# Six-axis spray painting robot arm

**Who and why**
- Public transport workshops repaint bus panels and rail fittings in conveyor booths. They buy by tender, compare rated figures and repair with their own staff.
- Middle price. 300 arms a year.

**Work**
- Reach 3,106 mm from the swivel axis to the wrist's centre. Payload 20 kg, gun included, centred up to 70 mm ahead of the tool face and 80 mm off its axis.
- The nozzle covers a field 2 m wide, from 0.5 to 2.5 m high, 1.8 m in front of the base's centre.
- The wrist's centre also comes in to 1.0 m from the base's centre, 1.0 m up, for gun washing.
- No dead sector round the base.
- Main axes at least 150°/s, wrist axes at least 350°/s.
- Strokes repeat within ±0.5 mm.

**Safety and restart**
- Mechanical stops on the three main axes hold at rated load, top speed and full reach (ISO 10218-1).
- The loaded arm does not sink when power fails.
- No reference run after a power cut.

**Fits to**
- Plinth 500 mm square, with M20 anchors on 385 × 320 and 250 × 400 mm. The fixed base may overhang it only on the connection side, by up to 200 mm before plugs.
- Tool face ISO 9409-1-40-4-M6.
- Automatic gun that slides on a 16 mm rod, with one 4 mm and two 6 mm hoses.
- Separate cabinet with the servo amplifiers: 200 V three-phase, 4 kW; 24 V for brakes.

**Limits**
- Mass up to 600 kg.
- Paint mist must not reach gears or wiring.
- Gun hoses can be changed without opening the arm.
- Bearings and seals in standard catalogue sizes.

---

**Reach and load**

The shoulder stands 145 mm ahead of the swivel axis and 540 mm up. A lower arm of 1,150 mm and a forearm of 1,800 mm, set 200 mm above the elbow, give 145 + 1,150 + √(1,800² + 200²) = 3,106 mm.

The field's upper corners are its farthest. With the tool pointing up, the wrist's centre is 361 mm below the nozzle, so it needs about 2.50 m from the shoulder, and 2.96 m is there.

The payload's centre can lie √(175² + 80²) = 192 mm from the bend axis. That is 20 × 9.81 × 0.192 = 38 N m on bend or roll, and 16 N m on twist.

**An arm beside the forearm, without a balancer**

A parallel link would bring the elbow's motor and reducer, 24.4 kg, down to the shoulder. It saves 24.4 × 9.81 × 1.15 = 275 N m of a 3,090 N m drive, but adds a rod and two joints in paint mist. I drive the elbow directly.

A lower arm in the forearm's plane loses at the washing position. The elbow folds to about −68° there, and the chin of its housing would reach the arm's centreline, far inside its 94 mm half width. So the arm stands about 200 mm to the right and the forearm passes it. The elbow turns 292°. The payload adds about 40 N m of torsion to the arm.

**Shoulder and elbow drives**

At full reach the payload alone asks 20 × 9.81 × 3.14 = 616 N m of the shoulder. With the arm's weight I estimate 2,350 N m. A 28.4 N m motor through 128:1 at 85% gives 3,090 N m. The elbow needs an estimated 830 N m, and 11.5 N m through 121:1 gives 1,180 N m. Both are cycloidal reducers with their own main bearings, so the castings need no bearing seats there.

The brakes hold 44 × 128 = 5,630 N m and 19 × 121 = 2,300 N m.

**A full turn with cables through the middle**

The harness rises through a hollow cycloidal reducer, in a tube of 50 mm bore. The motor therefore stands 108 mm off the axis and drives through 23 and 85 teeth, 129:1 in all. The drive could peak at 4,900 N m, but in work its amplifier holds it to 2,450 N m, to spare the aluminium castings. Against an estimated 560 kg m² at full reach, top speed takes at least 560 × 3.14 / 2,450 = 0.72 s.

Two fixed stop pads, 40 mm high at about 200 mm radius, would cost some 11° each. Instead the head's dog pushes a lever aside by 18° before it lands on a pad, which gives 180° each way. At the drive's full peak the lever's tip would see 4,900 / 0.197 = 25 kN. The shoulder and elbow have fixed polyurethane pads 2° beyond their ranges.

**A forearm that stays still while the wrist rolls**

Turning the whole forearm would wind up the hoses clipped to it. So the 300 W roll motor and an 80:1 strain-wave unit sit at the elbow, and a welded steel shaft turns the wrist inside the tube. At 96 N m peak its 35 × 4 mm tube sees 18 MPa. It winds up 0.27° at the rated 44 N m. That repeats with the load, but it costs path accuracy with heavy tools.

A 200 N m disc coupling joins the shaft to the wrist's spindle, which runs in two 7012 angular-contact bearings.

The forearm is A356 aluminium. Its 100 mm tube has a wall of 15 mm at the root, thinning to 10. Even the swivel's whole 4,900 N m would give 4,900 / 74.6 cm³ = 66 MPa there, and I count on 85 MPa yield as cast. The weak spot is the edge of the coupling's access port, with an estimated 67 MPa at the swivel's full peak and 34 MPa at the half that it gives in work, still to be tested. Iron with the 15 mm wall would add about 18 kg a metre.

**Motors in the wrist**

Driving bend and twist from the elbow needs concentric shafts down the forearm. Two 1.3 kg motors in the wrist cost the shoulder only 2.6 × 9.81 × 2.75 = 70 N m, so they go there, crosswise, with 5M belts. Bend has an 80:1 strain-wave unit rated 44 N m. Twist passes through a cross shaft and mitre gears to a 50:1 unit rated 21 N m.

**Castings for 300 a year**

This volume pays for patterns and core boxes, but not for steel dies. Base, turning head and lower arm are sand-cast ductile iron. Elbow housing, forearm and wrist are sand-cast A356, because their weight hangs on the shoulder. The shapes carry draft and generally 3 mm of stock on machined faces. Shafts and gears are turned and hobbed, and sheet parts are laser cut.

**Lines and memory**

The motor harness runs inside the base and swivel, then along the arm in clips. The leads of bend and twist pass through the hollow roll shaft. The gun's hoses run outside in one conduit. A cell on a board behind the base's panel keeps the six absolute encoders counting.

**Assembly and service**

The arm is built on an open stand, because the swivel reducer is screwed on from below. Base, head, lower arm and upper arm follow in that order, then spindle and wrist, harness and covers. The roll coupling's rear hub is tightened through a plugged port in the forearm. The wrist motors sit on slotted plates, which also tension the belts.

**Check against the brief**

- Reach 3,106 mm, field and washing position: met. At 1.0 m height the wrist comes in to about 0.75 m.
- Payload 20 kg: static torque met, by calculation. Roll and bend need about 39 of 44 N m with the hand's weight, twist 16 of 21. Of the castings, the elbow housing has the least reserve: an estimated 75 of 85 MPa if swivel and elbow reached their full peaks together, to be tested. In work such peaks would return with the strokes, and sand-cast A356 endures only about 60 MPa of lasting reversals, even in T6. So the amplifiers hold both axes to half their peaks in work, 2,450 and 1,450 N m, which leaves 75 / 2 = 38 MPa. This doubles the swivel's time to top speed at full reach, from 0.36 to 0.72 s. The elbow, which carries up to 830 N m, has 1,450 − 830 = 620 N m left to speed up a lift instead of 2,900 − 830 = 2,070 N m, so there it takes over three times as long. The fatigue life of elbow housing and forearm must still be tested before release. When power fails at speed, the swivel's brake can load them with up to 44 × 129 = 5,680 N m, more than its drive's peak; this case is still to be worked out.
- No dead sector: met, ±180°.
- Speed: met by gearing, 178°/s and 400°/s at the slowest axes. The motors do not give rated torque at these speeds, so a full-load lift must run slower. At full reach and 150°/s it would take 2,350 × 2.62 = 6.2 kW. The buyer must still be asked whether slower lifts will do; if not, shoulder motor and supply must grow.
- Repeat within ±0.5 mm: to be tested. The swivel's unground gears alone allow about 0.25 mm of lost motion at full reach.
- Stops: missed. The shoulder's is not shown to hold even with the brake on: the head's iron would see an estimated 300 MPa, and its common grades yield at 250 to 320 MPa. The grade must be set, and the stop tested. The swivel's holds with its brake on only by an estimate too close to count on, and without it only to about three quarters of top speed. At top speed the elbow's stop makes its housing yield, and the housing must then be replaced. Before release all three need pads with more travel that hold without the brake; the swivel's must take 1 / 0.75² = 1.8 times the energy, and its dog and lever must overlap more, because the dog now slips past once the lever swings about 45°. That may cost shoulder and elbow a few degrees.
- No sinking: met, by calculation. The wrist brakes hold 104 N m on bend, 99 on roll and 65 on twist.
- Restart without a reference run: met by design; how long the cell lasts is to be tested.
- Plinth: met. The foot stays within 455 mm square, its holes lie on both anchor patterns, and the sockets overhang by 164 mm.
- Tool face, gun rod and hoses: met, with four M6 on 40 mm, a 16 mm rod, and one 4 mm and two 6 mm hoses; the face's 25 mm centring bore still needs its H7 tolerance.
- Supply of 4 kW: too little for a full-load lift at 150°/s; otherwise to be tested on a painting cycle.
- Mass: met, an estimated 523 kg with gun and anchor screws.
- Paint mist: gaskets and lip seals are in place for the gears; to be tested. The wiring is open to it through the base's drains, and has only a sleeve along the arm; both stretches need closed conduit.
- Hoses: met, as they run outside in clips. Near the ends of bend and twist they bend too tightly, so programs should keep clear of these until the loop behind the gun is laid anew, which is due before release.
- Standard bearings and seals: met for the loose bearings and lip seals; the O-rings of 181 and 279 mm bore are to be confirmed with a supplier.
- Middle price: not costed.

One limit stands outside the brief. The motor housings are not purged, so the arm must not work where solvent vapour makes the booth an explosive zone. Solvent paint is to be expected in such booths, so before release motors and wiring need purged housings that cut the power when pressure drops, and the cell an intrinsically safe circuit; both add mass and price. None of the changes due before release is in the model yet: it still has the stop pads with short travel, the small overlap of dog and lever, the tight hose loop behind the gun, unpurged motors, unpurged wiring that partly lacks closed conduit, and a cell without an intrinsically safe circuit.

design.py (build123d, millimetres) builds the pieces and their assembly, and ends with product, the parts list, where each made piece names the folder of its shop programs. Its other words: bodies: what moves as one, the first standing still; joins: how the copies of a body hold; joints: a tree, each at 0 in the pose drawn; stops: copies that meet at the end of a range; couples: gears, screws, belts and cables; followers: pushed along until they touch; order: each copy with the way it comes from, and how far; show: about six seconds of the product at work; stands: false if it is held, hung or bolted down; mounted: what a wall, door or bench holds; pushed: stays until it is moved on; part_of: the larger machine; yearly: how many are made in a year; spec: the ratings, loads, sizes and flows of such a product; drives: what moves each axis; tools: tool points with their payload; harnesses: wires and cables with their ends, holds and runs, cut to length; tolerances: datums, sizes and fits that matter, by piece. Part 1 of 5:

FILE: design.py
"""Six-axis long-reach robot arm (20 kg, 3,106 mm) with an automatic spray gun.

Links are drawn with X forward, Y to the robot's left and Z up, each about its own joint; round pieces are drawn along Z.
"""

import math
from functools import cache
from typing import NamedTuple

from build123d import *


# ---------------------------------------------------------------- kinds of feature

FRONT, BACK, LEFT, RIGHT, UP, DOWN = (1, 0, 0), (-1, 0, 0), (0, 1, 0), (0, -1, 0), (0, 0, 1), (0, 0, -1)
PITCH = {3: 0.5, 4: 0.7, 5: 0.8, 6: 1, 8: 1.25, 10: 1.5, 12: 1.75, 16: 2}  # ISO 261, coarse
CLEARANCE = {3: 3.4, 4: 4.5, 5: 5.5, 6: 6.6, 8: 9, 10: 11, 12: 13.5, 16: 17.5, 20: 22}  # ISO 273, medium


class Holes(NamedTuple):
    """Like holes. They start at `spots`, and `out` points out of the metal."""

    spots: list
    out: tuple
    d: float
    depth: float
    thread: int = 0
    thread_depth: float = 0
    seat: tuple = ()  # diameter and height of a counterbore that stands on each spot, and its corner's radius if it has one
    blind: bool = False
    reamed: bool = False


class Bore(NamedTuple):
    """A machined round seat or face. Its floor lies at `at`; `cored` is the diameter that is open already; a `sealed` one takes an O-ring."""

    at: tuple
    out: tuple
    d: float
    depth: float
    cored: float = 0
    fit: bool = False
    sealed: bool = False


class Flat(NamedTuple):
    """A machined face: `size` is its extent along X, Y and Z, about `at`."""

    at: tuple
    out: tuple
    size: tuple
    depth: float


class Gear(NamedTuple):
    module: float
    teeth: int
    start: float
    end: float


class Key(NamedTuple):
    """A DIN 6885 parallel key: its width, and how far its top and the hub's keyway lie from the axis."""

    width: float
    top: float
    way: float


class Servo(NamedTuple):
    frame: float
    flange: float
    body: float
    brake: float
    length: float
    encoder_d: float
    pilot: float
    pilot_height: float
    circle: float
    screw: int
    shaft_d: float
    shaft: float


def polar(radius, angle, centre=(0, 0)):
    return centre[0] + radius * math.cos(math.radians(angle)), centre[1] + radius * math.sin(math.radians(angle))


def circle_of(d, count, start=0, centre=(0, 0)):
    return [polar(d / 2, start + 360 * k / count, centre) for k in range(count)]


def swung(corners, angle, centre=(0, 0)):
    """Corners (u, v) or (u, v, radius), turned about the origin and moved to a centre."""
    return [(*polar(v, angle + 90, polar(u, angle, centre)), *rest) for u, v, *rest in corners]


def corners_of(u, v):
    return [(u, v), (-u, v), (-u, -v), (u, -v)]


def on_x(x, spots):
    return [(x, y, z) for y, z in spots]


def on_y(y, spots):
    return [(x, y, z) for x, z in spots]


def on_z(z, spots):
    return [(x, y, z) for x, y in spots]


def tapped(spots, out, size, length, blind=True, seat=()):
    core = round(size - PITCH[size] + 0.01, 1)
    return Holes(spots, out, core, length + 3 * PITCH[size] * blind, size, length, seat, blind)


def port(spot, out, depth, seat=(), size=10):
    """A drilled way for grease or a tool, closed by a screw plug."""
    return tapped([spot], out, size, 14, seat=seat)._replace(depth=depth)


def clear(spots, out, size, depth, seat=()):
    return Holes(spots, out, CLEARANCE[size], depth, seat=seat)


def pin_hole(spot, out, depth, blind=False):
    """At an axis's zero, an 8 mm pin passes through two of these, one on each side of the joint."""
    return Holes([spot], out, 8, depth, blind=blind, reamed=True)


def zero_mark(spot, out):
    """At an axis's zero two of these stand in line; they tell the motor's turn, and its encoder the rest."""
    return Holes([spot], out, 2, 1.5, blind=True)


def pad_hole(plane, spot, angle, height, draft=0):
    """The thread for a stop pad, at a height on a cast flank that rises from a spot of the plane and looks toward an angle."""
    lean = math.copysign(math.tan(math.radians(draft)), height)
    start, out = (plane.from_local_coords(point) for point in ((*polar(-height * lean, angle, spot), height), (*polar(1, angle), lean)))
    return tapped([tuple(start)], tuple((out - plane.origin).normalized()), 6, 14)


def buffer_holes(plane, spot, angle, height):
    """The two threads for an oblong stop pad, on a drafted flank."""
    pair = [pad_hole(plane, polar(u, angle + 90, spot), angle, height, DRAFT) for u, _ in BUFFER_SPOTS]
    return pair[0]._replace(spots=[hole.spots[0] for hole in pair])


def from_behind(holes, grip, seat):
    """Counterbored clearance holes that reach the same spots from the back of their wall."""
    out = -Vector(holes.out)
    return clear([tuple(Vector(spot) + out * grip) for spot in holes.spots], tuple(out), holes.thread, grip, seat)


def steps(start, *rows):
    """(radius, z) corners of a stepped face: each row is a diameter and the z at which it ends."""
    points = []
    for d, end in rows:
        points += [(d / 2, start), (d / 2, end)]
        start = end
    return points


def ring(outer, inner, width):
    return steps(0, (outer, width)), steps(0, (inner, width))


# ---------------------------------------------------------------- axes and pose

SHOULDER_X, SHOULDER_Z = 145, 540
LOWER_ARM, ELBOW_OFFSET, FOREARM, HAND = 1150, 200, 1800, 105
ELBOW_ANGLE, BEND_ANGLE, TWIST_ANGLE = 9, 80, 35
SHOULDER = (SHOULDER_X, SHOULDER_Z)
SHOULDER_RANGE, ELBOW_RANGE = (-90, 135), (-82, 210)  # forward from upright; up from square to the lower arm
SHOULDER_OVERRUN, ELBOW_OVERRUN = 2, 2  # from each end of the range to its stop
SWIVEL_BUFFER, SHOULDER_BUFFER, ELBOW_BUFFER = (70, 40, 40), (80, 40, 40), (80, 40, 30)  # oblong stop pads: length, width, height
BUFFER_PLATE, BUFFER_SPOTS = 5, [(-14, 0), (14, 0)]
BUFFER_HOLES = {  # the swivel's pads are screwed on from behind, the others from the front
    SWIVEL_BUFFER: tapped(on_z(BUFFER_PLATE, BUFFER_SPOTS), UP, 6, BUFFER_PLATE, False, (8, SWIVEL_BUFFER[2])),
    **{size: clear(on_z(BUFFER_PLATE, BUFFER_SPOTS), UP, 6, BUFFER_PLATE, (11, size[2])) for size in (SHOULDER_BUFFER, ELBOW_BUFFER)},
}

STOCK, DRAFT, EDGE = 3, 1.5, 0.5  # machining stock and draft of castings; lead-in chamfer
# The castings' cut edges and hole mouths that stay open to the hand are broken by EDGE too; most of these breaks are not drawn
SLIP = 0.04  # comes off each shaft or spigot that is pushed into its seat
BACKLASH, PORT_SEAT = 0.12, (20, 4)
GASKET, GASKET_GAP = 2, 1.65
O_RING, O_RING_GROOVE = 3, (4, 2.4)  # cord; width and depth of its groove
LEAD_IN, LEAD_ANGLE = 3, 30  # the taper over which an O-ring or a seal's lip slides on
LEAD_RISE = LEAD_IN * math.tan(math.radians(LEAD_ANGLE))
KEYS = {12: Key(4, 7.5, 7.8), 22: Key(6, 13.5, 13.8), 35: Key(10, 20.5, 20.8)}

# ---------------------------------------------------------------- bought drives

LARGE_SERVO = Servo(180, 18, 156, 203, 236, 104, 114.3, 3, 200, 12, 35, 70)
ELBOW_SERVO = Servo(130, 12, 112, 152, 195, 96, 110, 5, 145, 8, 22, 50)
WRIST_SERVO = Servo(60, 6, 64, 90, 108, 54, 50, 3, 70, 5, 12, 21)
POWER_SOCKET_D = {LARGE_SERVO: 38, ELBOW_SERVO: 26}
SHAFT_THREADS = {servo: [Holes([(0, 0, servo.shaft)], UP, d, 2.5 * d, d, 2.5 * d)] for servo, d in ((LARGE_SERVO, 8), (ELBOW_SERVO, 6))}

# Each reducer's parts are (outside, inside) profiles along its axis; a ring between case and output is its main bearing
SWIVEL_CARRIER = steps(0, (260 - SLIP, 49.9), (240, 62.1), (260 - SLIP, 102)), [(40 + LEAD_RISE, 0), *steps(LEAD_IN, (80.1, 19.9), (88.1, 32.1), (80.1, 102))]
SWIVEL_CASE = steps(10, (282, 48), (345, 83), (290 - SLIP, 90), (285.2, 94), (290 - SLIP, 102)), steps(10, (260.06, 50), (240.1, 62), (260.06, 102))
SWIVEL_INPUT = steps(20, (88, 32), (80, 103), (106, 112), (72 - SLIP, 118)), steps(20, (64, 118))
SWIVEL_CARRIER_SPOTS, SWIVEL_CASE_SPOTS = circle_of(210, 9, 20), circle_of(318, 16, 11.25)
CENTRE_GEAR_SPOTS, CABLE_TUBE_SPOTS = circle_of(92, 6), circle_of(100, 4, 45)
SWIVEL_SUMP = (0, -118)  # where the grease leaves the carrier's underside

SHOULDER_CARRIER = steps(0, (245 - SLIP, 44.9), (33, 60.1), (245 - SLIP, 125)), steps(0, (54.1, 35), (30.1, 125))
SHOULDER_CASE = steps(15, (284, 35), (325, 65), (284 - SLIP, 72), (279.2, 76), (284 - SLIP, 85)), steps(15, (245.06, 45), (33.1, 60), (245.06, 85))
SHOULDER_INPUT = steps(-40, (54, 30), (30, 122)), steps(-40, (35.02, 18), (9, 112), (14, 122))
SHOULDER_CARRIER_SPOTS, SHOULDER_CASE_SPOTS = circle_of(150, 12), circle_of(304, 16, 11.25)
SHOULDER_ZERO = polar(152, 67.5)

ELBOW_CARRIER = steps(0, (160 - SLIP, 34.9), (146, 47.1), (160 - SLIP, 80)), steps(0, (38.1, 24), (22.1, 80))
ELBOW_CASE = steps(15, (186 - SLIP, 22), (181.2, 26), (186 - SLIP, 35), (221, 59), (184, 71)), steps(15, (160.06, 35), (146.1, 47), (160.06, 71))
ELBOW_INPUT = steps(-30, (38, 20), (22, 77)), steps(-30, (22.02, 10), (6.6, 68), (11, 77))
ELBOW_CARRIER_SPOTS, ELBOW_CASE_SPOTS = circle_of(124, 12, 15), circle_of(204, 16, 11.25)
ELBOW_ZERO = polar(103, 270)

ROLL_CASE = steps(0, (90 - SLIP, 25)), steps(0, (30.1, 5), (70.1, 13.9), (74.1, 20.1), (70.1, 25))
ROLL_OUTPUT = steps(5.1, (70, 14), (74, 20), (70, 43)), steps(5.1, (30.1, 39), (36, 43))
ROLL_INPUT = steps(-17, (30 - 0.02, 38)), steps(-17, (21, 38))
ROLL_CASE_SPOTS = [polar(41, a) for a in range(-30, 211, 30)]
ROLL_OUTPUT_SPOTS = circle_of(54, 8, 22.5)
ROLL_INPUT_KEY = Key(4, 16.5, 16.8)

BEND_CASE = steps(9, (72 - SLIP, 26), (90, 32)), steps(9, (60.06, 13.9), (66.1, 20.1), (60.06, 27), (12.08, 32))
BEND_OUTPUT = steps(0, (60 - SLIP, 14), (66, 20), (60 - SLIP, 26.9)), steps(0, (0, 12), (12.08, 26.9))
BEND_INPUT = steps(13, (11.98, 47)), steps(13, (0, 47))
BEND_CASE_SPOTS, BEND_OUTPUT_SPOTS, BEND_PIN = circle_of(82, 8), circle_of(36, 8, 22.5), [(-21, 0)]

TWIST_CASE = steps(0, (56 - SLIP, 12), (79, 30)), steps(0, (12.08, 8), (50.1, 14), (56.06, 18.9), (62.1, 25.1), (56.06, 30))
TWIST_OUTPUT = steps(8.1, (50, 14.1), (56 - SLIP, 19), (62, 25), (56 - SLIP, 42)), steps(8.1, (12.08, 28), (0, 42))
TWIST_INPUT_END, TWIST_INPUT_SHOULDER, TWIST_KEY_Z = -35.5, -17.5, -24
TWIST_INPUT = steps(TWIST_INPUT_END, (11.98, TWIST_INPUT_SHOULDER), (18, -1), (11.98, 27)), steps(TWIST_INPUT_END, (0, 27))
TWIST_CASE_SPOTS = circle_of(70.5, 8, 22.5)
TWIST_OUTPUT_SPOTS = [polar(18.5, a + b) for a in (90, 180, 270) for b in (-15, 15)]

# Cable clips: where the screw stands, the way its face looks, the side on which the loop lies, and the loop's bore
CLIP_WIDTH, CLIP_BAND, CLIP_FOOT, CLIP_LEG = 16, 3, 2, 12
TRUNK_D, ARM_BUNDLE_D, ROOM_BUNDLE_D, WRIST_BUNDLE_D, HOSE_BUNDLE_D = 22, 15, 12, 10, 19
CABLE_BUSH = 48.6, WRIST_BUNDLE_D, 16
CONDUIT_D, CONDUIT_BORE = 42, 36  # NW 36, round the trunk where it twists above the swivel
TRUNK_BUSH = CONDUIT_BORE + 0.4, TRUNK_D, 28
CLIPS = {
    "base": ((-240, -22, 17), UP, LEFT, TRUNK_D),
    "wall": ((38, -55, 586), LEFT, BACK, CONDUIT_D),
    "rim": ((-60, -82, 540), BACK, LEFT, TRUNK_D),
    "post": ((-150, -54, 335), UP, LEFT, TRUNK_D),
    "guard": ((-284, -12, 410), FRONT, (0, -1, -1), ARM_BUNDLE_D),
    "root": ((0, -240, 190), RIGHT, (-2, 0, -1), ARM_BUNDLE_D),
    "waist": ((-104, -200, 450), BACK, LEFT, ARM_BUNDLE_D),
    "upper": ((-98, -200, 800), BACK, LEFT, ARM_BUNDLE_D),
    "barrel": ((-103, -60, -62), (-5, 0, -3), (3, -8, -5), ARM_BUNDLE_D),
    "room": ((174, -80, 170), BACK, LEFT, ROOM_BUNDLE_D),
    "side": ((-20, -102, 230), LEFT, DOWN, WRIST_BUNDLE_D),
    "shelf": ((-46, -178, 296), UP, RIGHT, HOSE_BUNDLE_D),
    "knee": ((-104, -200, 410), BACK, RIGHT, HOSE_BUNDLE_D),
    "neck": ((-99, -200, 760), BACK, RIGHT, HOSE_BUNDLE_D),
    "crest": ((152, -76, 296), UP, FRONT, HOSE_BUNDLE_D),
    "tube": ((258, 0, 58), UP, RIGHT, HOSE_BUNDLE_D),
    "middle": ((653, 0, 58), UP, RIGHT, HOSE_BUNDLE_D),
    "wrist": ((-305, 0, 52), UP, (-1, -3, 0), HOSE_BUNDLE_D),
}


def clip_holes(*names):
    return tapped([CLIPS[name][0] for name in names], CLIPS[names[0]][1], 6, 10)


# ---------------------------------------------------------------- base

FOOT, FOOT_HEIGHT, FOOT_RADIUS, BASE_PARTING = 455, 32, 85, 6
DRUM_FOOT_D, DRUM_TOP_D, DRUM_BORE, DRUM_HEIGHT, BASE_HEIGHT = 396, 378, 354, 184, 186
DECK_UNDER, DECK, DECK_HOLE, CELLAR_D, TUNNEL_END = 88, 112, 124, 356, -200
NECK_WIDTH, BOX_WIDTH, BOX_FRONT, BOX_BACK, BOX_WALL = 214, 256, -255, -380, 11
BOX_MOUTH, PANEL_Z = (216, 146), 96
DRUM_RIB_ANGLES, DRUM_RIB_FOOT, DRUM_RIB_WIDTH = (-45, 45), 222, 20
NOTCHES, NOTCH_WIDTH, NOTCH_DEPTH = [(polar(CELLAR_D / 2 - 2, a), polar(FOOT / 2 + 2, a)) for a in (0, 270)], 20, 4  # they drain the cellar
SWIVEL_ZERO, ANCHOR_WASHER = (-205, -62), (37, 21, 3)
# The head's dog swings the stop lever aside until it lies on a pad, which lets the swivel reach 180 degrees each way
LEVER_X, LEVER_Z, LEVER_SWING = -332, 190, 18
LEVER_HUB, LEVER_NECK, LEVER_THICKNESS = 56, (112, 12), 36
LEVER_SIDE = [(-40, 20, 10), (0, LEVER_HUB / 2, 60), (*LEVER_NECK, 14), (130, 22.5, 20), (140, 22, 3)]  # its head flares, so that it bears on the dog's flank when swung
LEVER_OUTLINE = LEVER_SIDE + [(x, -y, r) for x, y, r in LEVER_SIDE[::-1]]
LEVER_BORE, LEVER_SEAT, LEVER_BOSS_D = 28, 40, 60
ROOF_BACK, ROOF_UNDER = -353, 140  # the box's roof is thick under the stop
LEVER_PIN = steps(2 - LEVER_SEAT, (LEVER_BORE + 0.04, LEVER_THICKNESS + 1), (38, LEVER_THICKNESS + 6)), steps(2 - LEVER_SEAT, (0, LEVER_THICKNESS + 6))
LEVER_EYE = Bore((0, 0, -1), UP, LEVER_BORE + 0.15, LEVER_THICKNESS + 1, 0, True)
LEVER_TAPER = math.degrees(math.atan((LEVER_HUB / 2 - LEVER_NECK[1]) / LEVER_NECK[0]))
LEVER_LUG_ANGLE = 90 + LEVER_SWING - LEVER_TAPER  # square to the swung lever's flank
LEVER_LUG_FACE = polar(LEVER_HUB / 2, LEVER_TAPER)[0] + SWIVEL_BUFFER[2]
LEVER_LUG_ARM, LEVER_LUG_WIDTH, LEVER_LUG_HEIGHT, LEVER_LUG_FOOT, LEVER_LUG_CREST = 57, 74, 42, (39, 51), 22
LEVER_PADS = {
    name: buffer_holes(
        Plane.XY.offset(BASE_HEIGHT), *swung([(LEVER_LUG_FACE, -way * LEVER_LUG_ARM)], way * LEVER_LUG_ANGLE, (LEVER_X, 0)),
        way * LEVER_LUG_ANGLE + 180, LEVER_Z + LEVER_THICKNESS / 2 - BASE_HEIGHT,
    )
    for name, way in (("left pad", 1), ("right pad", -1))
}
LEVER_PAD_GRIP, LEVER_PAD_SEAT = 24, (11, 13)  # the lugs face each other, so drill and driver come from outside
GREASE_OUTLET, EARTH_BOSS = (0, -191, (DECK_UNDER + DECK) / 2), (TUNNEL_END - 3, -60, 102)
EARTH_LUG, EARTH_WASHER = 0.8, (11, 6.4, 0.7)
PANEL, PANEL_THICKNESS = (246, 176), 4
PANEL_SPOTS = [*corners_of(116, 45), *corners_of(60, 81)]
POWER_SOCKET, SIGNAL_SOCKET, USER_SOCKET, ROUND_SOCKET = (-78, -16), (0, -16), (72, 12), (72, -44)  # across and up the panel
SOCKET_WINDOW, SOCKET_FLANGE, SOCKET_DEPTH, SOCKET_SPOTS = (35, 86), (43, 113), 12, corners_of(16, 51.5)  # heavy-duty housing, size 16B
AIR_INLETS = [(-52, 57), (-84, 57)]
BOARD, BOARD_THICKNESS, BOARD_HOLE, BOARD_AT, BOARD_SPOTS, STANDOFF = (120, 34), 1.6, 3.2, (45, 52), corners_of(55, 12), 12
CELL_X = 3
BOARD_HOLES = {"cell holder": Holes(on_z(0, [(CELL_X - 2.75, -6), (CELL_X - 49.25, 6)]), DOWN, 2.6, BOARD_THICKNESS)}  # Keystone 2460

USER_SPOTS = [(u + du, v) for u, v in (USER_SOCKET, ROUND_SOCKET) for du in (-22, 22)]
USER_WINDOW, AIR_HOLE, STANDOFF_HOLE = 24, 12.2, 4.2
SOCKET_SCREW_SPOTS = [(u + du, v + dv) for u, v in (POWER_SOCKET, SIGNAL_SOCKET) for du, dv in SOCKET_SPOTS] + USER_SPOTS
PANEL_HOLES = {
    "sockets": tapped(on_z(0, SOCKET_SCREW_SPOTS), DOWN, 4, PANEL_THICKNESS, False),
    "standoffs": Holes(on_z(0, [(BOARD_AT[0] + u, BOARD_AT[1] + v) for u, v in BOARD_SPOTS]), DOWN, STANDOFF_HOLE, PANEL_THICKNESS),
}

BASE_FLATS = {
    "underside": Flat((0, 0, 0), DOWN, (FOOT + 4, FOOT + 4, 0), STOCK),
    "datum edge": Flat((FOOT / 2 - STOCK, 0, FOOT_HEIGHT / 2), FRONT, (0, 330, FOOT_HEIGHT), STOCK),
    "panel face": Flat((BOX_BACK, 0, PANEL_Z), BACK, (0, BOX_WIDTH + 4, BASE_HEIGHT), STOCK),
}
BASE_BORES = {
    "reducer seat": Bore((0, 0, DECK), UP, 260, 5, DECK_HOLE - 6, True),
    "lever face": Bore((LEVER_X, 0, LEVER_Z), UP, LEVER_BOSS_D + 2, 2),
    "lever seat": Bore((LEVER_X, 0, LEVER_Z - LEVER_SEAT), UP, LEVER_BORE, LEVER_SEAT, 0, True),
}
BASE_HOLES = {
    "anchor": clear(on_z(FOOT_HEIGHT - 2, corners_of(192.5, 160) + corners_of(125, 200)), UP, 20, FOOT_HEIGHT - 2, (40, 4)),
    "carrier": clear(on_z(DECK_UNDER + 2, SWIVEL_CARRIER_SPOTS), DOWN, 16, DECK - DECK_UNDER - 2, (28, 3)),
    "drains": Holes(on_z(DECK + 5, circle_of(310, 8, 22.5)), UP, 7, DECK + 5 - DECK_UNDER),
    **{name: from_behind(pad, LEVER_PAD_GRIP, LEVER_PAD_SEAT) for name, pad in LEVER_PADS.items()},
    "grease outlet": port(GREASE_OUTLET, RIGHT, SWIVEL_SUMP[1] - GREASE_OUTLET[1] + 5, PORT_SEAT),
    "grease way": Holes([(*SWIVEL_SUMP, DECK)], UP, 8, DECK - GREASE_OUTLET[2], blind=True),
    "zero pin": pin_hole((*SWIVEL_ZERO, BASE_HEIGHT), UP, 14, True),
    "clip": tapped(on_z(BASE_PARTING, [CLIPS["base"][0][:2]]), DOWN, 6, BOX_WALL, False),
    "earth": tapped([EARTH_BOSS], BACK, 6, 12, seat=(26, 3)),  # its face is masked when the base is painted
    "panel": tapped(on_x(BOX_BACK, [(y, PANEL_Z + z) for y, z in PANEL_SPOTS]), BACK, 5, 12),
}

# ---------------------------------------------------------------- turning head

HEAD_D, HEAD_UNDER, HEAD_PARTING, HEAD_TOP = 376, 195, 255, 300
HEAD_BORE, BOOT_HEIGHT = 66, 16
CONDUIT_WAY = [((0, 0), HEAD_TOP, HEAD_TOP + BOOT_HEIGHT), ((22, -31), 425, 465), ((5, -31), 570, 600)]  # its upright stretches: where, from, to
CENTRE_GEAR, SWIVEL_PINION = Gear(2, 85, 0, 22), Gear(2, 23, 0, 26)
SWIVEL_MOTOR_ANGLE = 143
SWIVEL_MOTOR = polar(CENTRE_GEAR.module * (CENTRE_GEAR.teeth + SWIVEL_PINION.teeth) / 2, SWIVEL_MOTOR_ANGLE)
PEDESTAL = polar(12, 110, SWIVEL_MOTOR)
PEDESTAL_D, PEDESTAL_TOP, PEDESTAL_FLANGE = 158, 450, 30
PEDESTAL_RIB_ANGLES, PEDESTAL_RIB = (90, 135, 180), 14
WALL_D, WALL_NEAR, WALL_WEB, WALL_FAR = 372, -55, -79, -105
WALL_BOSS, WALL_BOSS_AT = (58, 86), (SHOULDER_X + 10, SHOULDER_Z + 129)
SHOULDER_MOTOR_Y, SHOULDER_SEAT_Y = -48, -100
WALL_FOOT = [(-125, 250), (150, 250), (168, 335, 90), (292, 440), (145, 620), (-34, 570), (-62, 380, 200)]
SHELF_LENGTH, SHELF_Y, SHELF_TOP, SHELF_PAD, SHELF_PAD_HEIGHT = 270, 216, 296, 42, 60
SHELF_PADS = [(way * (SHELF_LENGTH - SHELF_PAD) / 2, SHELF_TOP - SHELF_PAD_HEIGHT / 2) for way in (1, -1)]
LEDGE = [(-150, -75), (-150, 55), (-292, 55, 14), (-292, -75, 40)]
LEDGE_UNDER, SWIVEL_DOG = 232, [(170, -23), (234, -9, 5), (234, 9, 5), (170, 23)]
PINION_Z, PINION_BEARING_Z, TUBE_SEAL_Z = 222, 272, 264
HUB_LUG_ANGLE, HUB_LUG_RADIUS, HUB_LUG_WIDTH, HUB_LUG_NEAR = 80, 238, 40, -180  # on the lower arm's hub
# The shoulder's stop: either flank of the lower arm's root meets a pad on an abutment that stands on the right shelf
SHOULDER_STRIKES = {  # a spot of the arm, the angle that its flank looks toward there, and how far the arm leans when it meets the pad
    "front pad": ((112, 200), 13, SHOULDER_RANGE[1] + SHOULDER_OVERRUN),
    "back pad": ((-107, 225), 170, SHOULDER_RANGE[0] - SHOULDER_OVERRUN),
}
SHOULDER_PADS = {name: (*swung([polar(SHOULDER_BUFFER[2], angle, spot)], -lean, SHOULDER), angle - lean + 180) for name, (spot, angle, lean) in SHOULDER_STRIKES.items()}
ABUTMENT_NEAR, ABUTMENT_FAR, ABUTMENT_HALF, SHOULDER_PAD_Y = WALL_NEAR - 6, -168, 46, -146
ABUTMENT_FEET = {"front pad": [(80, 270), (80, LEDGE_UNDER), (200, LEDGE_UNDER, 10)], "back pad": [(-116, 335, 40), (-122, 270), (-56, 270), (-56, 335, 40)]}
GUARD_SPOTS = [(-260, 12), (-228, 12)]
ZERO_PORT = (SHOULDER_X + SHOULDER_ZERO[0], WALL_NEAR - 2, SHOULDER_Z + SHOULDER_ZERO[1])
GREASE_WAY, GREASE_WAY_WIDTH, GREASE_WAY_DEPTH = [polar(r, 15, SHOULDER) for r in (30, 112)], 10, 5  # from the shoulder's inlet to its gears

HEAD_FLATS = {"swivel motor face": Flat((*SWIVEL_MOTOR, PEDESTAL_TOP), UP, (186, 186, 0), STOCK)}
HEAD_BORES = {
    "underside": Bore((0, 0, HEAD_UNDER), DOWN, HEAD_D + 4, STOCK, 270),
    "reducer pilot": Bore((0, 0, 216), DOWN, 290, 21, 266, True, True),
    "cutter way": Bore((*SWIVEL_MOTOR, PINION_BEARING_Z - 16), DOWN, 73, 40, 56),
    "pinion bearing seat": Bore((*SWIVEL_MOTOR, PINION_BEARING_Z + 18), DOWN, 72, 34, 56),  # open at both ends
    "seal seat": Bore((0, 0, TUBE_SEAL_Z + 8), DOWN, 80, 10, 60, True),
    "swivel motor pilot": Bore((*SWIVEL_MOTOR, PEDESTAL_TOP - 6), UP, LARGE_SERVO.pilot, 6, 94, True),
    "shoulder motor face": Bore((SHOULDER_X, SHOULDER_MOTOR_Y, SHOULDER_Z), LEFT, 256, STOCK, 64),
    "shoulder motor pilot": Bore((SHOULDER_X, SHOULDER_MOTOR_Y - 6, SHOULDER_Z), LEFT, LARGE_SERVO.pilot, 6, 64, True),
    "carrier seat": Bore((SHOULDER_X, SHOULDER_SEAT_Y, SHOULDER_Z), RIGHT, 245, 5, 64, True),
}
HEAD_HOLES = {
    "case": tapped(on_z(HEAD_UNDER, SWIVEL_CASE_SPOTS), DOWN, 12, 23),
    "swivel motor": tapped(on_z(PEDESTAL_TOP, circle_of(LARGE_SERVO.circle, 4, 45, SWIVEL_MOTOR)), UP, 12, 20),
    "shoulder motor": tapped(on_y(SHOULDER_MOTOR_Y, circle_of(LARGE_SERVO.circle, 4, 45, SHOULDER)), LEFT, 12, 20),
    "carrier": clear(on_y(SHOULDER_MOTOR_Y - 18, [(SHOULDER_X + x, SHOULDER_Z + z) for x, z in SHOULDER_CARRIER_SPOTS]), LEFT, 16, 34, (26, 18)),
    **{name: buffer_holes(Plane.XZ.offset(-ABUTMENT_NEAR), *pad, ABUTMENT_NEAR - SHOULDER_PAD_Y) for name, pad in SHOULDER_PADS.items()},
    "clips": clip_holes("post", "shelf"),
    "wall clip": clip_holes("wall"),
    "rim clip": clip_holes("rim"),
    "shelves": tapped(on_z(SHELF_TOP, corners_of(120, 180)), UP, 8, SHELF_TOP - HEAD_PARTING, False),
    **{
        name: tapped(on_y(out[1] * SHELF_Y, [(x, z + dz) for x, z in SHELF_PADS for dz in (-16, 16)]), out, 10, 14)
        for name, out in (("left transport", LEFT), ("right transport", RIGHT))
    },
    "guard": tapped(on_z(HEAD_PARTING, GUARD_SPOTS), UP, 6, 12),
    "swivel zero pin": pin_hole((*SWIVEL_ZERO, HEAD_PARTING), UP, HEAD_PARTING - LEDGE_UNDER),
    "shoulder zero pin": pin_hole(ZERO_PORT, LEFT, ZERO_PORT[1] - WALL_FAR),
    "zero port": port(ZERO_PORT, LEFT, 19, PORT_SEAT),
    "swivel inlet": port((SWIVEL_MOTOR[0], SWIVEL_MOTOR[1] + 91, PEDESTAL_TOP - 16), LEFT, 43),
    "swivel level": port((0, 3 - HEAD_D / 2, 235), RIGHT, 48, PORT_SEAT),  # it stays shut while the grease is changed; the outlet is in the base
    "shoulder inlet": port(on_y(WALL_NEAR - 2, GREASE_WAY)[1], LEFT, 42, PORT_SEAT),
}

# The spur gears are finish hobbed before they are case hardened, and their flanks are not ground
CENTRE_GEAR_BLANK = steps(0, (174, 22)), steps(0, (72, 10), (136, 22))
CENTRE_GEAR_HOLES = {"hub": clear(on_z(10, CENTRE_GEAR_SPOTS), UP, 6, 10)}
PINION_JOURNAL = 50.01  # k5
# A screw draws the motor's shaft onto the floor of the pinion's bore; the keyway and the ground bore run out into a relief
PINION_SEAT, PINION_FLOOR, PINION_LENGTH = 140, PEDESTAL_TOP - LARGE_SERVO.shaft - PINION_Z, 220
PINION_KEYWAY = (PINION_FLOOR + 8, PINION_LENGTH)
PINION_BLANK = (
    steps(0, (49.8, 26), (38, 44), (PINION_JOURNAL, 62), (54, PINION_LENGTH)),
    steps(0, (0, PINION_FLOOR), (44, PINION_KEYWAY[0]), (35, PINION_LENGTH)),
)
PINION_HOLES = {"draw screw": clear([(0, 0, PINION_SEAT)], DOWN, 8, PINION_FLOOR - PINION_SEAT, (18, PINION_SEAT))}
TUBE_PILOT, TUBE_GROOVE_Z, CABLE_TUBE_LENGTH = 80, 11, 178
CABLE_TUBE = (
    [
        *steps(0, (114, 6), (TUBE_PILOT, TUBE_GROOVE_Z), (TUBE_PILOT - 2 * O_RING_GROOVE[1], TUBE_GROOVE_Z + O_RING_GROOVE[0]), (TUBE_PILOT, 20)),
        *steps(20, (60, CABLE_TUBE_LENGTH - 2 * LEAD_IN)), (28, CABLE_TUBE_LENGTH),
    ],
    steps(0, (50, CABLE_TUBE_LENGTH)),
)
CABLE_TUBE_HOLES = {"flange": clear(on_z(0, CABLE_TUBE_SPOTS), DOWN, 6, 6)}
GUARD_X, GUARD_Y, GUARD_SHEET, GUARD_BEND = -290, 46, 6, 10
GUARD_LENGTH, GUARD_HEIGHT, GUARD_BACK, GUARD_FOOT, GUARD_CORNER = 76, 300, 74, 50, 46
GUARD_HOLES = {"clip": tapped([(0, CLIPS["guard"][0][2] - HEAD_PARTING, GUARD_Y - CLIPS["guard"][0][1])], BACK, 6, GUARD_SHEET, False)}

# ---------------------------------------------------------------- lower arm

ARM_PARTING, ARM_WALL = -200, 9
ARM_ROWS = [  # z, half width, near face, far face, corner radius
    (60, 156, -116, -232, 22), (130, 134, -116, -235, 22), (200, 114, -116, -237, 22), (270, 103, -116, -238, 22),
    (340, 100, -116, -238, 22), (460, 100, -116, -239, 22), (570, 100, -116, -241, 22), (600, 99, -120, -242, 22),
    (780, 94, -157, -252, 22), (820, 94, -161, -254, 22), (940, 94, -161, -254, 22), (1040, 94, -161, -238, 20), (1140, 94, -161, -219, 15),
]
ARM_ROOM = (205, 1015)
STRIKE_BED = [(52, ARM_ROOM[0]), (120, ARM_ROOM[0]), (120, 340)]  # a wedge in the hollow backs each flank where it meets the shoulder's pad
HUB_D, HUB_NEAR, HUB_SEAT, HUB_RIM, HUB_DOME_D, HUB_FAR = 352, -113, -165, -208, 278, -244
TOP_D, TOP_NEAR, TOP_SEAT, TOP_RECESS, TOP_FAR = 196, -160, -165, -201, -222
CORE_HOLES, CORE_HOLE_D, CORE_PLUG_D = (340, 878), 60, 70
SIDE_LUGS, SIDE_LUG_HEIGHT = ((146, 1030), (-132, 985)), 40  # the tip of each
HUB_PADS, HUB_PAD_HEIGHT, HUB_PAD_Z = [(0, 64), (66, 30)], 68, 234  # the middle and the width of each
MARK_PAD, MARK_PAD_Z, MARK_PAD_NEAR = (66, 26), 803, -156
# The elbow's stop: a dog on the elbow housing meets a pad on either flank of a block on the arm
ELBOW_DOG_RADIUS, ELBOW_DOG_ANGLE, ELBOW_DOG_FAR = 160, 22, -157  # the dog is a sector that reaches from the barrel to the front wall
ELBOW_DOG_ROOT, ELBOW_DOG_FLARE = -105, 8
STOP_RADII = [ELBOW_DOG_RADIUS + side * ELBOW_BUFFER[0] / 2 for side in (-1, 0, 1)]  # the ends and the middle of each flank
BLOCK_ANGLE = 180 - (ELBOW_RANGE[1] - ELBOW_RANGE[0] + ELBOW_DOG_ANGLE) / 2 - ELBOW_OVERRUN
BLOCK_NEAR, BLOCK_PAD_Y, BLOCK_BED = -114, -135, (-184, 930)  # bed: how deep, and from where on, the wall under the block is thickened
BLOCK_FLANK = swung([(radius, 3.5 - ELBOW_BUFFER[2]) for radius in STOP_RADII], BLOCK_ANGLE - 90, (0, LOWER_ARM))
BRACKET_X, BRACKET_Z, BRACKET_SPOTS = -118, 258, (22, 50)
BRACKET_SHEET, BRACKET_WIDTH, BRACKET_FOOT, BRACKET_REACH, BRACKET_EYE = 3, 56, 62, 66, 26

ARM_FLATS = {"gate pad": Flat((0, -190, -HUB_D / 2), DOWN, (60, 110, 0), STOCK)}
ARM_BORES = {
    "case face": Bore((0, HUB_SEAT, 0), LEFT, 331, HUB_NEAR - HUB_SEAT, 262),
    "case pilot": Bore((0, HUB_SEAT - 22, 0), LEFT, 284, 22, 246, True, True),
    "carrier seat": Bore((0, TOP_SEAT, LOWER_ARM), LEFT, 160, TOP_NEAR - TOP_SEAT, 56, True),
}
ARM_HOLES = {
    "case": clear(on_y(ARM_PARTING + 2, SHOULDER_CASE_SPOTS), RIGHT, 12, 33, (20, 40)),
    "carrier": clear(on_y(TOP_SEAT - 25, [(x, LOWER_ARM + z) for x, z in ELBOW_CARRIER_SPOTS]), RIGHT, 12, 25, (20, 12)),
    "clips": clip_holes("waist", "upper", "knee", "neck"),
    "root clip": clip_holes("root"),
    "grease": tapped([(0, HUB_FAR, 0), (0, TOP_RECESS, LOWER_ARM)], RIGHT, 10, 29, False),
    "bracket": tapped([(BRACKET_X, ARM_PARTING, BRACKET_Z - z) for z in BRACKET_SPOTS], BACK, 6, 10),
    **{
        name: buffer_holes(Plane.XZ.offset(-ARM_PARTING), (way * BLOCK_FLANK[1][0], BLOCK_FLANK[1][1]), 90 + way * (BLOCK_ANGLE - 90), ARM_PARTING - BLOCK_PAD_Y)
        for name, way in (("front pad", 1), ("back pad", -1))
    },
    "block": port((0, BLOCK_NEAR - 5, 1010), LEFT, 19, (PORT_SEAT[0], 5)),  # for an overrun switch, which is an option
    "lug seat": tapped(on_y(HUB_LUG_NEAR, [polar(HUB_LUG_RADIUS - 20, 90 - HUB_LUG_ANGLE)]), LEFT, 8, 12),
    **{name: tapped([(HUB_PADS[1][0], HUB_NEAR, HUB_PAD_Z + dz)], LEFT, 8, 13, blind) for name, dz, blind in (("lower seat", -18, True), ("upper seat", 18, False))},
    "shoulder zero pin": pin_hole(*on_y(HUB_SEAT, [SHOULDER_ZERO]), LEFT, 14, True),
    "elbow zero pin": pin_hole((ELBOW_ZERO[0], ARM_ROWS[-1][2], LOWER_ARM + ELBOW_ZERO[1]), LEFT, 14, True),
}

# ---------------------------------------------------------------- elbow

ELBOW_PARTING, BARREL_D, ELBOW_MOTOR_Y, BARREL_FAR, ELBOW_REDUCER_Y = -60, 232, -45, -120, -85
ELBOW_BACK, ELBOW_STEP, ELBOW_FRONT, FRONT_WALL = -88, 150, 200, 26
ELBOW_BOX = [(-110, 97, 12), (-60, 95), (34, 97, 12), (64, 128, 10), (64, 250, 10), (46, 270, 10), (-60, 272), (-110, 270, 16)]
ELBOW_ROOM = [(-102, 126, 8), (-44, 126, 6), (-36, 104, 6), (31, 104, 6), (56, 131, 6), (56, 263, 21), (-102, 263, 24)]
ELBOW_MOUTH = [(-92, 126, 28), (42, 126, 28), (42, 215, 30), (53, 238, 10), (53, 262, 15), (-92, 262, 36)]  # its deep rim keeps the open box square
HUMP = [(-98, 260), (36, 260), (30, 298, 8), (-60, 300), (-94, 299, 8)]
HUMP_FRONT, TOP_PADS, TOP_PAD_Z, TOP_PAD_WIDTH, TOP_PAD_ENDS = 45, (92, 152), (284, 296), 26, (-90, 36)
CHIN = [(104, -50, 14), (176, -58, 10), (197, -30, 8), (197, 135), (104, 135)]
CHIN_BACK, CHIN_FRONT, CHIN_ROOF = 118, ELBOW_FRONT - FRONT_WALL, 94  # inside; the roof is the box's floor, which runs on to the front wall
CHIN_ROOM = [(CHIN_BACK, -36, 8), (CHIN_FRONT, -40, 12), (CHIN_FRONT, CHIN_ROOF, 6), (CHIN_BACK, CHIN_ROOF, 6)]
CHIN_MOUTH = [*CHIN_ROOM[:2], (CHIN_FRONT, 60, 24), (CHIN_BACK, 60, 24)]
CHIN_NEAR, CHIN_DRAFT, CHIN_COVER_SHEET = 54, 1.1, 2
CHIN_FLOOR = -72  # the wall behind it carries the stop dog
CABLE_WAY = [(CHIN_BACK, CHIN_FLOOR), (CHIN_FRONT, CHIN_FLOOR), (CHIN_FRONT, -10, 24), (CHIN_BACK, -10, 24)]  # up through the chin's roof
CHIN_COVER = [(107, -46, 10), (175, -54, 8), (194, -29, 6), (194, 58, 6), (176, 80, 6), (122, 80, 6), (107, 64, 6)]
CHIN_SPOTS = [(113, -22), (113, 48), (186, -22), (186, 48)]
REAR_COVER = [(-109, 98, 12), (34, 98, 12), (63, 128, 10), (63, 250, 10), (46, 269, 8), (34, 272, 6), (30, 298, 8), (-94, 298, 8), (-99, 276, 10), (-109, 264, 10)]
REAR_DOME = [(-93, 118, 20), (22, 118, 20), (47, 140, 20), (47, 250, 20), (22, 276, 20), (-93, 276, 20)]
REAR_FLANGE, REAR_DOME_HEIGHT, REAR_DOME_DRAFT, REAR_WALL = 5, 28, 18, 4
REAR_SPOTS = [(-98, 108), (-50, 108), (40, 114), (57, 148), (57, 186), (57, 224), (20, 286), (-84, 286), (-103, 240), (-103, 175)]
ROOT_SPOTS, ROOT_DOWELS = [(38, 47), (-38, 47), (26, -128), (-26, -128)], [(0, 62), (0, -140)]  # from the forearm's line
ROOT_WASHER, ROOT_SEAT_X = (24, 13, 2.5), 176
ROLL_PINION, ROLL_GEAR = Gear(1, 45, 7, 16), Gear(1, 43, 7, 16)
ROLL_CENTRES = ROLL_GEAR.module * (ROLL_GEAR.teeth + ROLL_PINION.teeth) / 2
ROLL_MESH_X, HUB_SCREW_Z = 180, 3.5  # where the teeth begin
ROLL_PORT_X, ROLL_INLET_Z, ROLL_ACCESS_D, ROLL_ACCESS_PLUG_D = 185, 10.5, 14, 19
GLAND_AT, GLAND_BORE = (146, -20, -50), ROOM_BUNDLE_D
ACCESS_D, ACCESS_PLUG_D = 28, 34
BARREL_TOOLING, BARREL_TOOLING_D = [polar(104, a) for a in (157.5, 202.5, 247.5, 315)], 8
BARREL_MOUTHS = Holes(on_y(ELBOW_MOTOR_Y - 4.2, [*BARREL_TOOLING, ELBOW_ZERO]), LEFT, BARREL_TOOLING_D, EDGE)  # countersunk beside the motor

ELBOW_FLATS = {
    "forearm face": Flat((ELBOW_FRONT, -23, 150), FRONT, (0, 182, 254), STOCK + 3),
    "rear face": Flat((ELBOW_BACK, -23, 197), BACK, (0, 180, 210), STOCK),
    "chin face": Flat((150, CHIN_NEAR, 14), LEFT, (100, 0, 146), STOCK),
}
ELBOW_BORES = {
    "case face": Bore((0, BARREL_FAR, 0), RIGHT, BARREL_D + 4, STOCK, 160),
    "case pilot": Bore((0, BARREL_FAR + 22, 0), RIGHT, 186, 22, 160, True, True),
    "motor face": Bore((0, ELBOW_MOTOR_Y, 0), LEFT, 172, STOCK, 54),
    "motor pilot": Bore((0, ELBOW_MOTOR_Y - 7, 0), LEFT, ELBOW_SERVO.pilot, 7, 54, True),
    "window": Bore((ELBOW_FRONT - FRONT_WALL - 2, 0, ELBOW_OFFSET), FRONT, 98, FRONT_WALL + 2, 90),
}
ELBOW_HOLES = {
    "case": tapped(on_y(BARREL_FAR, ELBOW_CASE_SPOTS), RIGHT, 10, 24),
    "motor": tapped(on_y(ELBOW_MOTOR_Y, circle_of(ELBOW_SERVO.circle, 4, 45)), LEFT, 8, 16),
    "forearm": clear(on_x(ROOT_SEAT_X, [(y, ELBOW_OFFSET + z) for y, z in ROOT_SPOTS]), BACK, 12, ELBOW_FRONT - ROOT_SEAT_X, (ACCESS_D, 8)),
    "driver access": Holes([(CHIN[0][0] + (y - ELBOW_PARTING - ACCESS_D / 2) * math.tan(math.radians(CHIN_DRAFT)), y, ELBOW_OFFSET + z) for y, z in ROOT_SPOTS[2:]], BACK, ACCESS_D, 14),
    "dowels": Holes(on_x(ELBOW_FRONT, [(y, ELBOW_OFFSET + z) for y, z in ROOT_DOWELS]), FRONT, 8.03, 13, blind=True, reamed=True),
    "inner tooling": Holes(on_y(ELBOW_REDUCER_Y + 6, circle_of(88, 4)), RIGHT, 7, ELBOW_MOTOR_Y + STOCK - ELBOW_REDUCER_Y - 6),
    "outer tooling": Holes(on_y(BARREL_FAR - STOCK, BARREL_TOOLING), RIGHT, BARREL_TOOLING_D, ELBOW_MOTOR_Y - BARREL_FAR),
    "zero pin": pin_hole(*on_y(BARREL_FAR, [ELBOW_ZERO]), RIGHT, ELBOW_MOTOR_Y - BARREL_FAR),
    "elbow inlet": port((76, ELBOW_MOTOR_Y, 0), LEFT, 36),
    "roll inlet": Holes([(ROLL_PORT_X, 62, ELBOW_OFFSET + ROLL_INLET_Z)], LEFT, ROLL_ACCESS_D, 14),  # in line with the plugs of the roll gear case
    "roll outlet": Holes([(ROLL_PORT_X, -108, ELBOW_OFFSET - ROLL_CENTRES)], RIGHT, ROLL_ACCESS_D, 66),
    "gland": Holes([GLAND_AT], DOWN, 18.5, 14, 20, 14, (30, 8)),  # M20 x 1.5
    "rear cover": tapped(on_x(ELBOW_BACK, REAR_SPOTS), BACK, 4, 10),
    **{name: clip_holes(name) for name in ("barrel", "room", "crest")},
    "side": tapped([(CLIPS["side"][0][0], ELBOW_BOX[0][0], CLIPS["side"][0][2])], RIGHT, 6, 8, False),
    "chin cover": tapped(on_y(CHIN_NEAR, CHIN_SPOTS), LEFT, 4, 10),
}
REAR_FLATS = {"rim": Flat((-23, 198, 0), UP, (178, 206, 0), STOCK)}
REAR_HOLES = {"rim": clear(on_z(1 - REAR_FLANGE, REAR_SPOTS), DOWN, 4, REAR_FLANGE - 1, (8, 2))}

# ---------------------------------------------------------------- forearm

ROOT_ROWS = [  # from the elbow's face: half width, keel, crown, fullness
    (-5, 64, 160, 72, 2.9), (30, 64, 154, 72, 2.9), (65, 64, 132, 72, 2.7), (100, 63, 110, 72, 2.5), (135, 62, 94, 71, 2.3),
    (170, 60, 81, 69, 2.2), (205, 57, 69, 64, 2.1), (240, 53, 58, 56, 2), (280, 49, 49, 49, 2),
]
ROOT_PAD, ROOT_PAD_AT, ROOT_PAD_Y = (46, 28), (185, 16), 64
ROOT_PAD_BED = (84, 44), 23  # the wall is thickened behind the pad's threads
KEEL_FACET, KEEL_SIDE = [(-8, -50), (-8, -136), (36, -132, 12), (78, -98, 12), (78, -50)], 54
ROOT_LENGTH, TUBE_D, NOSE_X, NOSE_D, NOSE_END = 270, 100, 950, 126, 1122  # from the elbow's face
ROOT_BORE, TUBE_BORES, NOSE_BORE, NOSE_SEAT = 66, (70, 80), 88, 100  # the tube's wall thickens toward the root
NOSE_FLARE_X, NOSE_FLARE_D, NOSE_ROOM_X = 850, 110, 926  # the tube flares round the coupling's room
SPINDLE_JOURNAL, SPINDLE_SEAT = 60.01, 94.98  # the middles of k5 and M6
RETAINER_SPOTS = circle_of(110, 6)
RETAINER_GAP = 0.3  # the retainer seats on the bearings, not on the nose

RETAINER = [*steps(-3 - RETAINER_GAP, (SPINDLE_SEAT - SLIP, 0)), (NOSE_D / 2, 0), (NOSE_D / 2, 12), (NOSE_D / 2 - 2, 14)], steps(-3 - RETAINER_GAP, (85, 9), (74, 14))
RETAINER_HOLES = {"rim": clear(on_z(7, RETAINER_SPOTS), UP, 5, 7, (10, 7)), "zero mark": zero_mark((0, 46, 14), UP)}
ROLL_REDUCER_X, ROLL_REDUCER_DEPTH = 197, 22

# Roll drive. The gear case is closed by the motor and the reducer, each on an O-ring, and by a lip seal on the guard tube
GEAR_CASE_X, GEAR_CASE_HEIGHT, GEAR_CASE_FLOOR, GEAR_CASE_D, GEAR_CASE_LOBE = 169, 30.5, 8, 96, 80
GEAR_CASE_FACE, GEAR_ROOM_D, PINION_ROOM_DEPTH = ROLL_REDUCER_X - GEAR_CASE_X, 50, 23
ROLL_O_RING, ROLL_O_RING_SEAT, GUARD_SEAL = (50, 1.5), (54, 1.2), (20, 28, 6)
GEAR_CASE_BORES = {
    "reducer pilot": Bore((0, 0, GEAR_CASE_FACE), UP, 90, GEAR_CASE_HEIGHT - GEAR_CASE_FACE, 0, True),
    "reducer O-ring seat": Bore((0, 0, GEAR_CASE_FACE - ROLL_O_RING_SEAT[1]), UP, *ROLL_O_RING_SEAT),
    "gear room": Bore((0, 0, GEAR_CASE_FLOOR), UP, GEAR_ROOM_D, GEAR_CASE_FACE - GEAR_CASE_FLOOR),
    "seal seat": Bore((0, 0, GEAR_CASE_FLOOR - GUARD_SEAL[2]), UP, *GUARD_SEAL[1:], 0, True),
    "guard tube hole": Bore((0, 0, -1), UP, 22, 3),
    "motor O-ring seat": Bore((0, -ROLL_CENTRES, ROLL_O_RING_SEAT[1]), DOWN, *ROLL_O_RING_SEAT),
    "pinion room": Bore((0, -ROLL_CENTRES, PINION_ROOM_DEPTH), DOWN, WRIST_SERVO.pilot, PINION_ROOM_DEPTH),
}
GEAR_CASE_HOLES = {
    "reducer": clear(on_z(GEAR_CASE_FACE - 16, ROLL_CASE_SPOTS), DOWN, 4, 16, (8, GEAR_CASE_FACE - 16)),
    "motor": tapped(on_z(0, circle_of(WRIST_SERVO.circle, 4, 45, (0, -ROLL_CENTRES))), DOWN, 5, 10),
    "inlet": tapped([(GEAR_CASE_D / 2, ROLL_INLET_Z, ROLL_PORT_X - GEAR_CASE_X)], FRONT, 6, 9)._replace(depth=28),
    "outlet": tapped([(-GEAR_CASE_LOBE / 2 - 1.5, -ROLL_CENTRES, ROLL_PORT_X - GEAR_CASE_X)], BACK, 6, 9)._replace(depth=19),
}
ROLL_PINION_BLANK = steps(0, (28, 7), (47, 16)), steps(0, (12, 16))
ROLL_GEAR_BLANK = steps(0, (40, 7), (45, 16)), steps(0, (30, 16))
ROLL_PINION_HOLES = {"set screw": tapped([(-14, 0, HUB_SCREW_Z)], BACK, 4, 10, False)}
ROLL_GEAR_HOLES = {"set screw": tapped([(-20, 0, HUB_SCREW_Z)], BACK, 4, 7, False)}
# Flange, tube and stub are welded into one shaft and straightened. It stands on the reducer's output, and bends by what the spindle is out of line.
# One keyed disc coupling joins it to the spindle and takes up the forearm's growth; the stub's cone leads it in
TORQUE_X, TORQUE_D, TORQUE_WALL, TORQUE_HUB, TORQUE_SPIGOT = 240, 35, 4, 48, (26.7, 12)
SPINDLE_X, SPINDLE_TAIL, SPINDLE_BORE, SPINDLE_FLOOR, SPINDLE_LAND, WRIST_X = 1206, 32, 48, 24, 70, 1420
COUPLING_D, COUPLING_HUB, COUPLING_GAP, COUPLING_SLIT = 78, 30, 8, 2
COUPLING_LENGTH, COUPLING_SCREW = 2 * COUPLING_HUB + COUPLING_GAP, (-10, 27, 10)  # the seat of a hub's clamp screw
COUPLING_SPOTS = [COUPLING_SCREW, (*COUPLING_SCREW[:2], COUPLING_LENGTH - COUPLING_SCREW[2])]
COUPLING_HOLES = {"clamp": clear(COUPLING_SPOTS, BACK, 8, 10, (14, 26)), "thread": Holes([(1, y, z) for _, y, z in COUPLING_SPOTS], BACK, 8, 32, 8, 32)}
COUPLING_X, COUPLING_JOURNAL, COUPLING_KEY, ROLL_BORE = SPINDLE_X - SPINDLE_TAIL - COUPLING_GAP - COUPLING_HUB, TORQUE_D - 0.01, (22, 8), 20
STUB_X, STUB_LENGTH, STUB_CONE = 1100, 72, 9
STUB_KEY_Z, SPINDLE_KEY_Z = COUPLING_X + 13 - STUB_X, 14 - SPINDLE_TAIL
TORQUE_LENGTH = STUB_X - TORQUE_X - TORQUE_HUB
TORQUE_FLANGE = (
    steps(-3, (36 - SLIP, 0), (66, 8), (TORQUE_D, TORQUE_HUB), (TORQUE_SPIGOT[0], TORQUE_HUB + TORQUE_SPIGOT[1])),
    [*steps(-3, (20.1, 14), (18, TORQUE_HUB + 2)), (12, TORQUE_HUB + TORQUE_SPIGOT[1])],
)
TORQUE_STUB = (
    [*steps(-TORQUE_SPIGOT[1], (TORQUE_SPIGOT[0], 0), (COUPLING_JOURNAL, STUB_LENGTH - STUB_CONE)), (13.5, STUB_LENGTH)],
    [(12, -TORQUE_SPIGOT[1]), *steps(-4, (ROLL_BORE, STUB_LENGTH - 4)), (11.5, STUB_LENGTH)],
)
TORQUE_FLANGE_HOLES = {"flange": clear(on_z(8, ROLL_OUTPUT_SPOTS), UP, 5, 8)}
GUARD_TUBE_D, GUARD_TUBE_LENGTH = GUARD_SEAL[0], 88
GUARD_TUBE = [(GUARD_TUBE_D / 2 - 0.6, 0), *steps(LEAD_IN, (GUARD_TUBE_D, GUARD_TUBE_LENGTH))], [(8.8, 0), *steps(1, (17, GUARD_TUBE_LENGTH))]
NECK_PILOT, NECK_D, NECK_FLANGE_D, NECK_FACE = 56, 74, 98, WRIST_X - SPINDLE_X
# The neck's screws go into the wrist from behind. They lean outward, so that a straight driver passes the forearm's nose
NECK_LEAN, NECK_SCREW_RADIUS, NECK_GRIP, NECK_ANGLES = 20, 40, 10.5, [22.5 + 45 * k for k in range(8)]
NECK_AXES = [(Vector(*polar(NECK_SCREW_RADIUS, a)), Vector(*polar(polar(1, NECK_LEAN)[1], a), -polar(1, NECK_LEAN)[0])) for a in NECK_ANGLES]  # from the joint's face toward each head
NECK_CONE = [
    (d / 2, NECK_FACE - (NECK_GRIP + EDGE) / math.cos(math.radians(NECK_LEAN)) + (d / 2 - NECK_SCREW_RADIUS) * math.tan(math.radians(NECK_LEAN)))
    for d in (NECK_D, NECK_FLANGE_D)
]
NECK_SPOT, NECK_SPOT_DEPTH = (13, 5, 3), 1.3  # each thread in the wrist starts on a spot face that is square to it
NECK_PIN, NECK_DOWEL, NECK_DOWEL_OUT = [(0, -36)], (6, 16), 6
SPINDLE = (  # tail, thread, relief, journal, seal land, neck, flange and pilot; the rear bearing overhangs the relief, so that the nut clamps the stack
    [
        *steps(-SPINDLE_TAIL, (COUPLING_JOURNAL, 0), (60, 15), (57, 19), (SPINDLE_JOURNAL, 113)), (SPINDLE_LAND / 2 - LEAD_RISE, 113), *steps(113 + LEAD_IN, (SPINDLE_LAND, 133)),
        (NECK_D / 2, 133), (*NECK_CONE[0], 1.5), NECK_CONE[1], (NECK_FLANGE_D / 2, NECK_FACE), *steps(NECK_FACE, (NECK_PILOT - SLIP, NECK_FACE + 4)),
    ],
    [(11.5, -SPINDLE_TAIL), *steps(4 - SPINDLE_TAIL, (ROLL_BORE, SPINDLE_FLOOR - 0.9)), (12.5, SPINDLE_FLOOR), *steps(SPINDLE_FLOOR, (SPINDLE_BORE, NECK_FACE + 4))],
)
SPINDLE_PITCH = 2
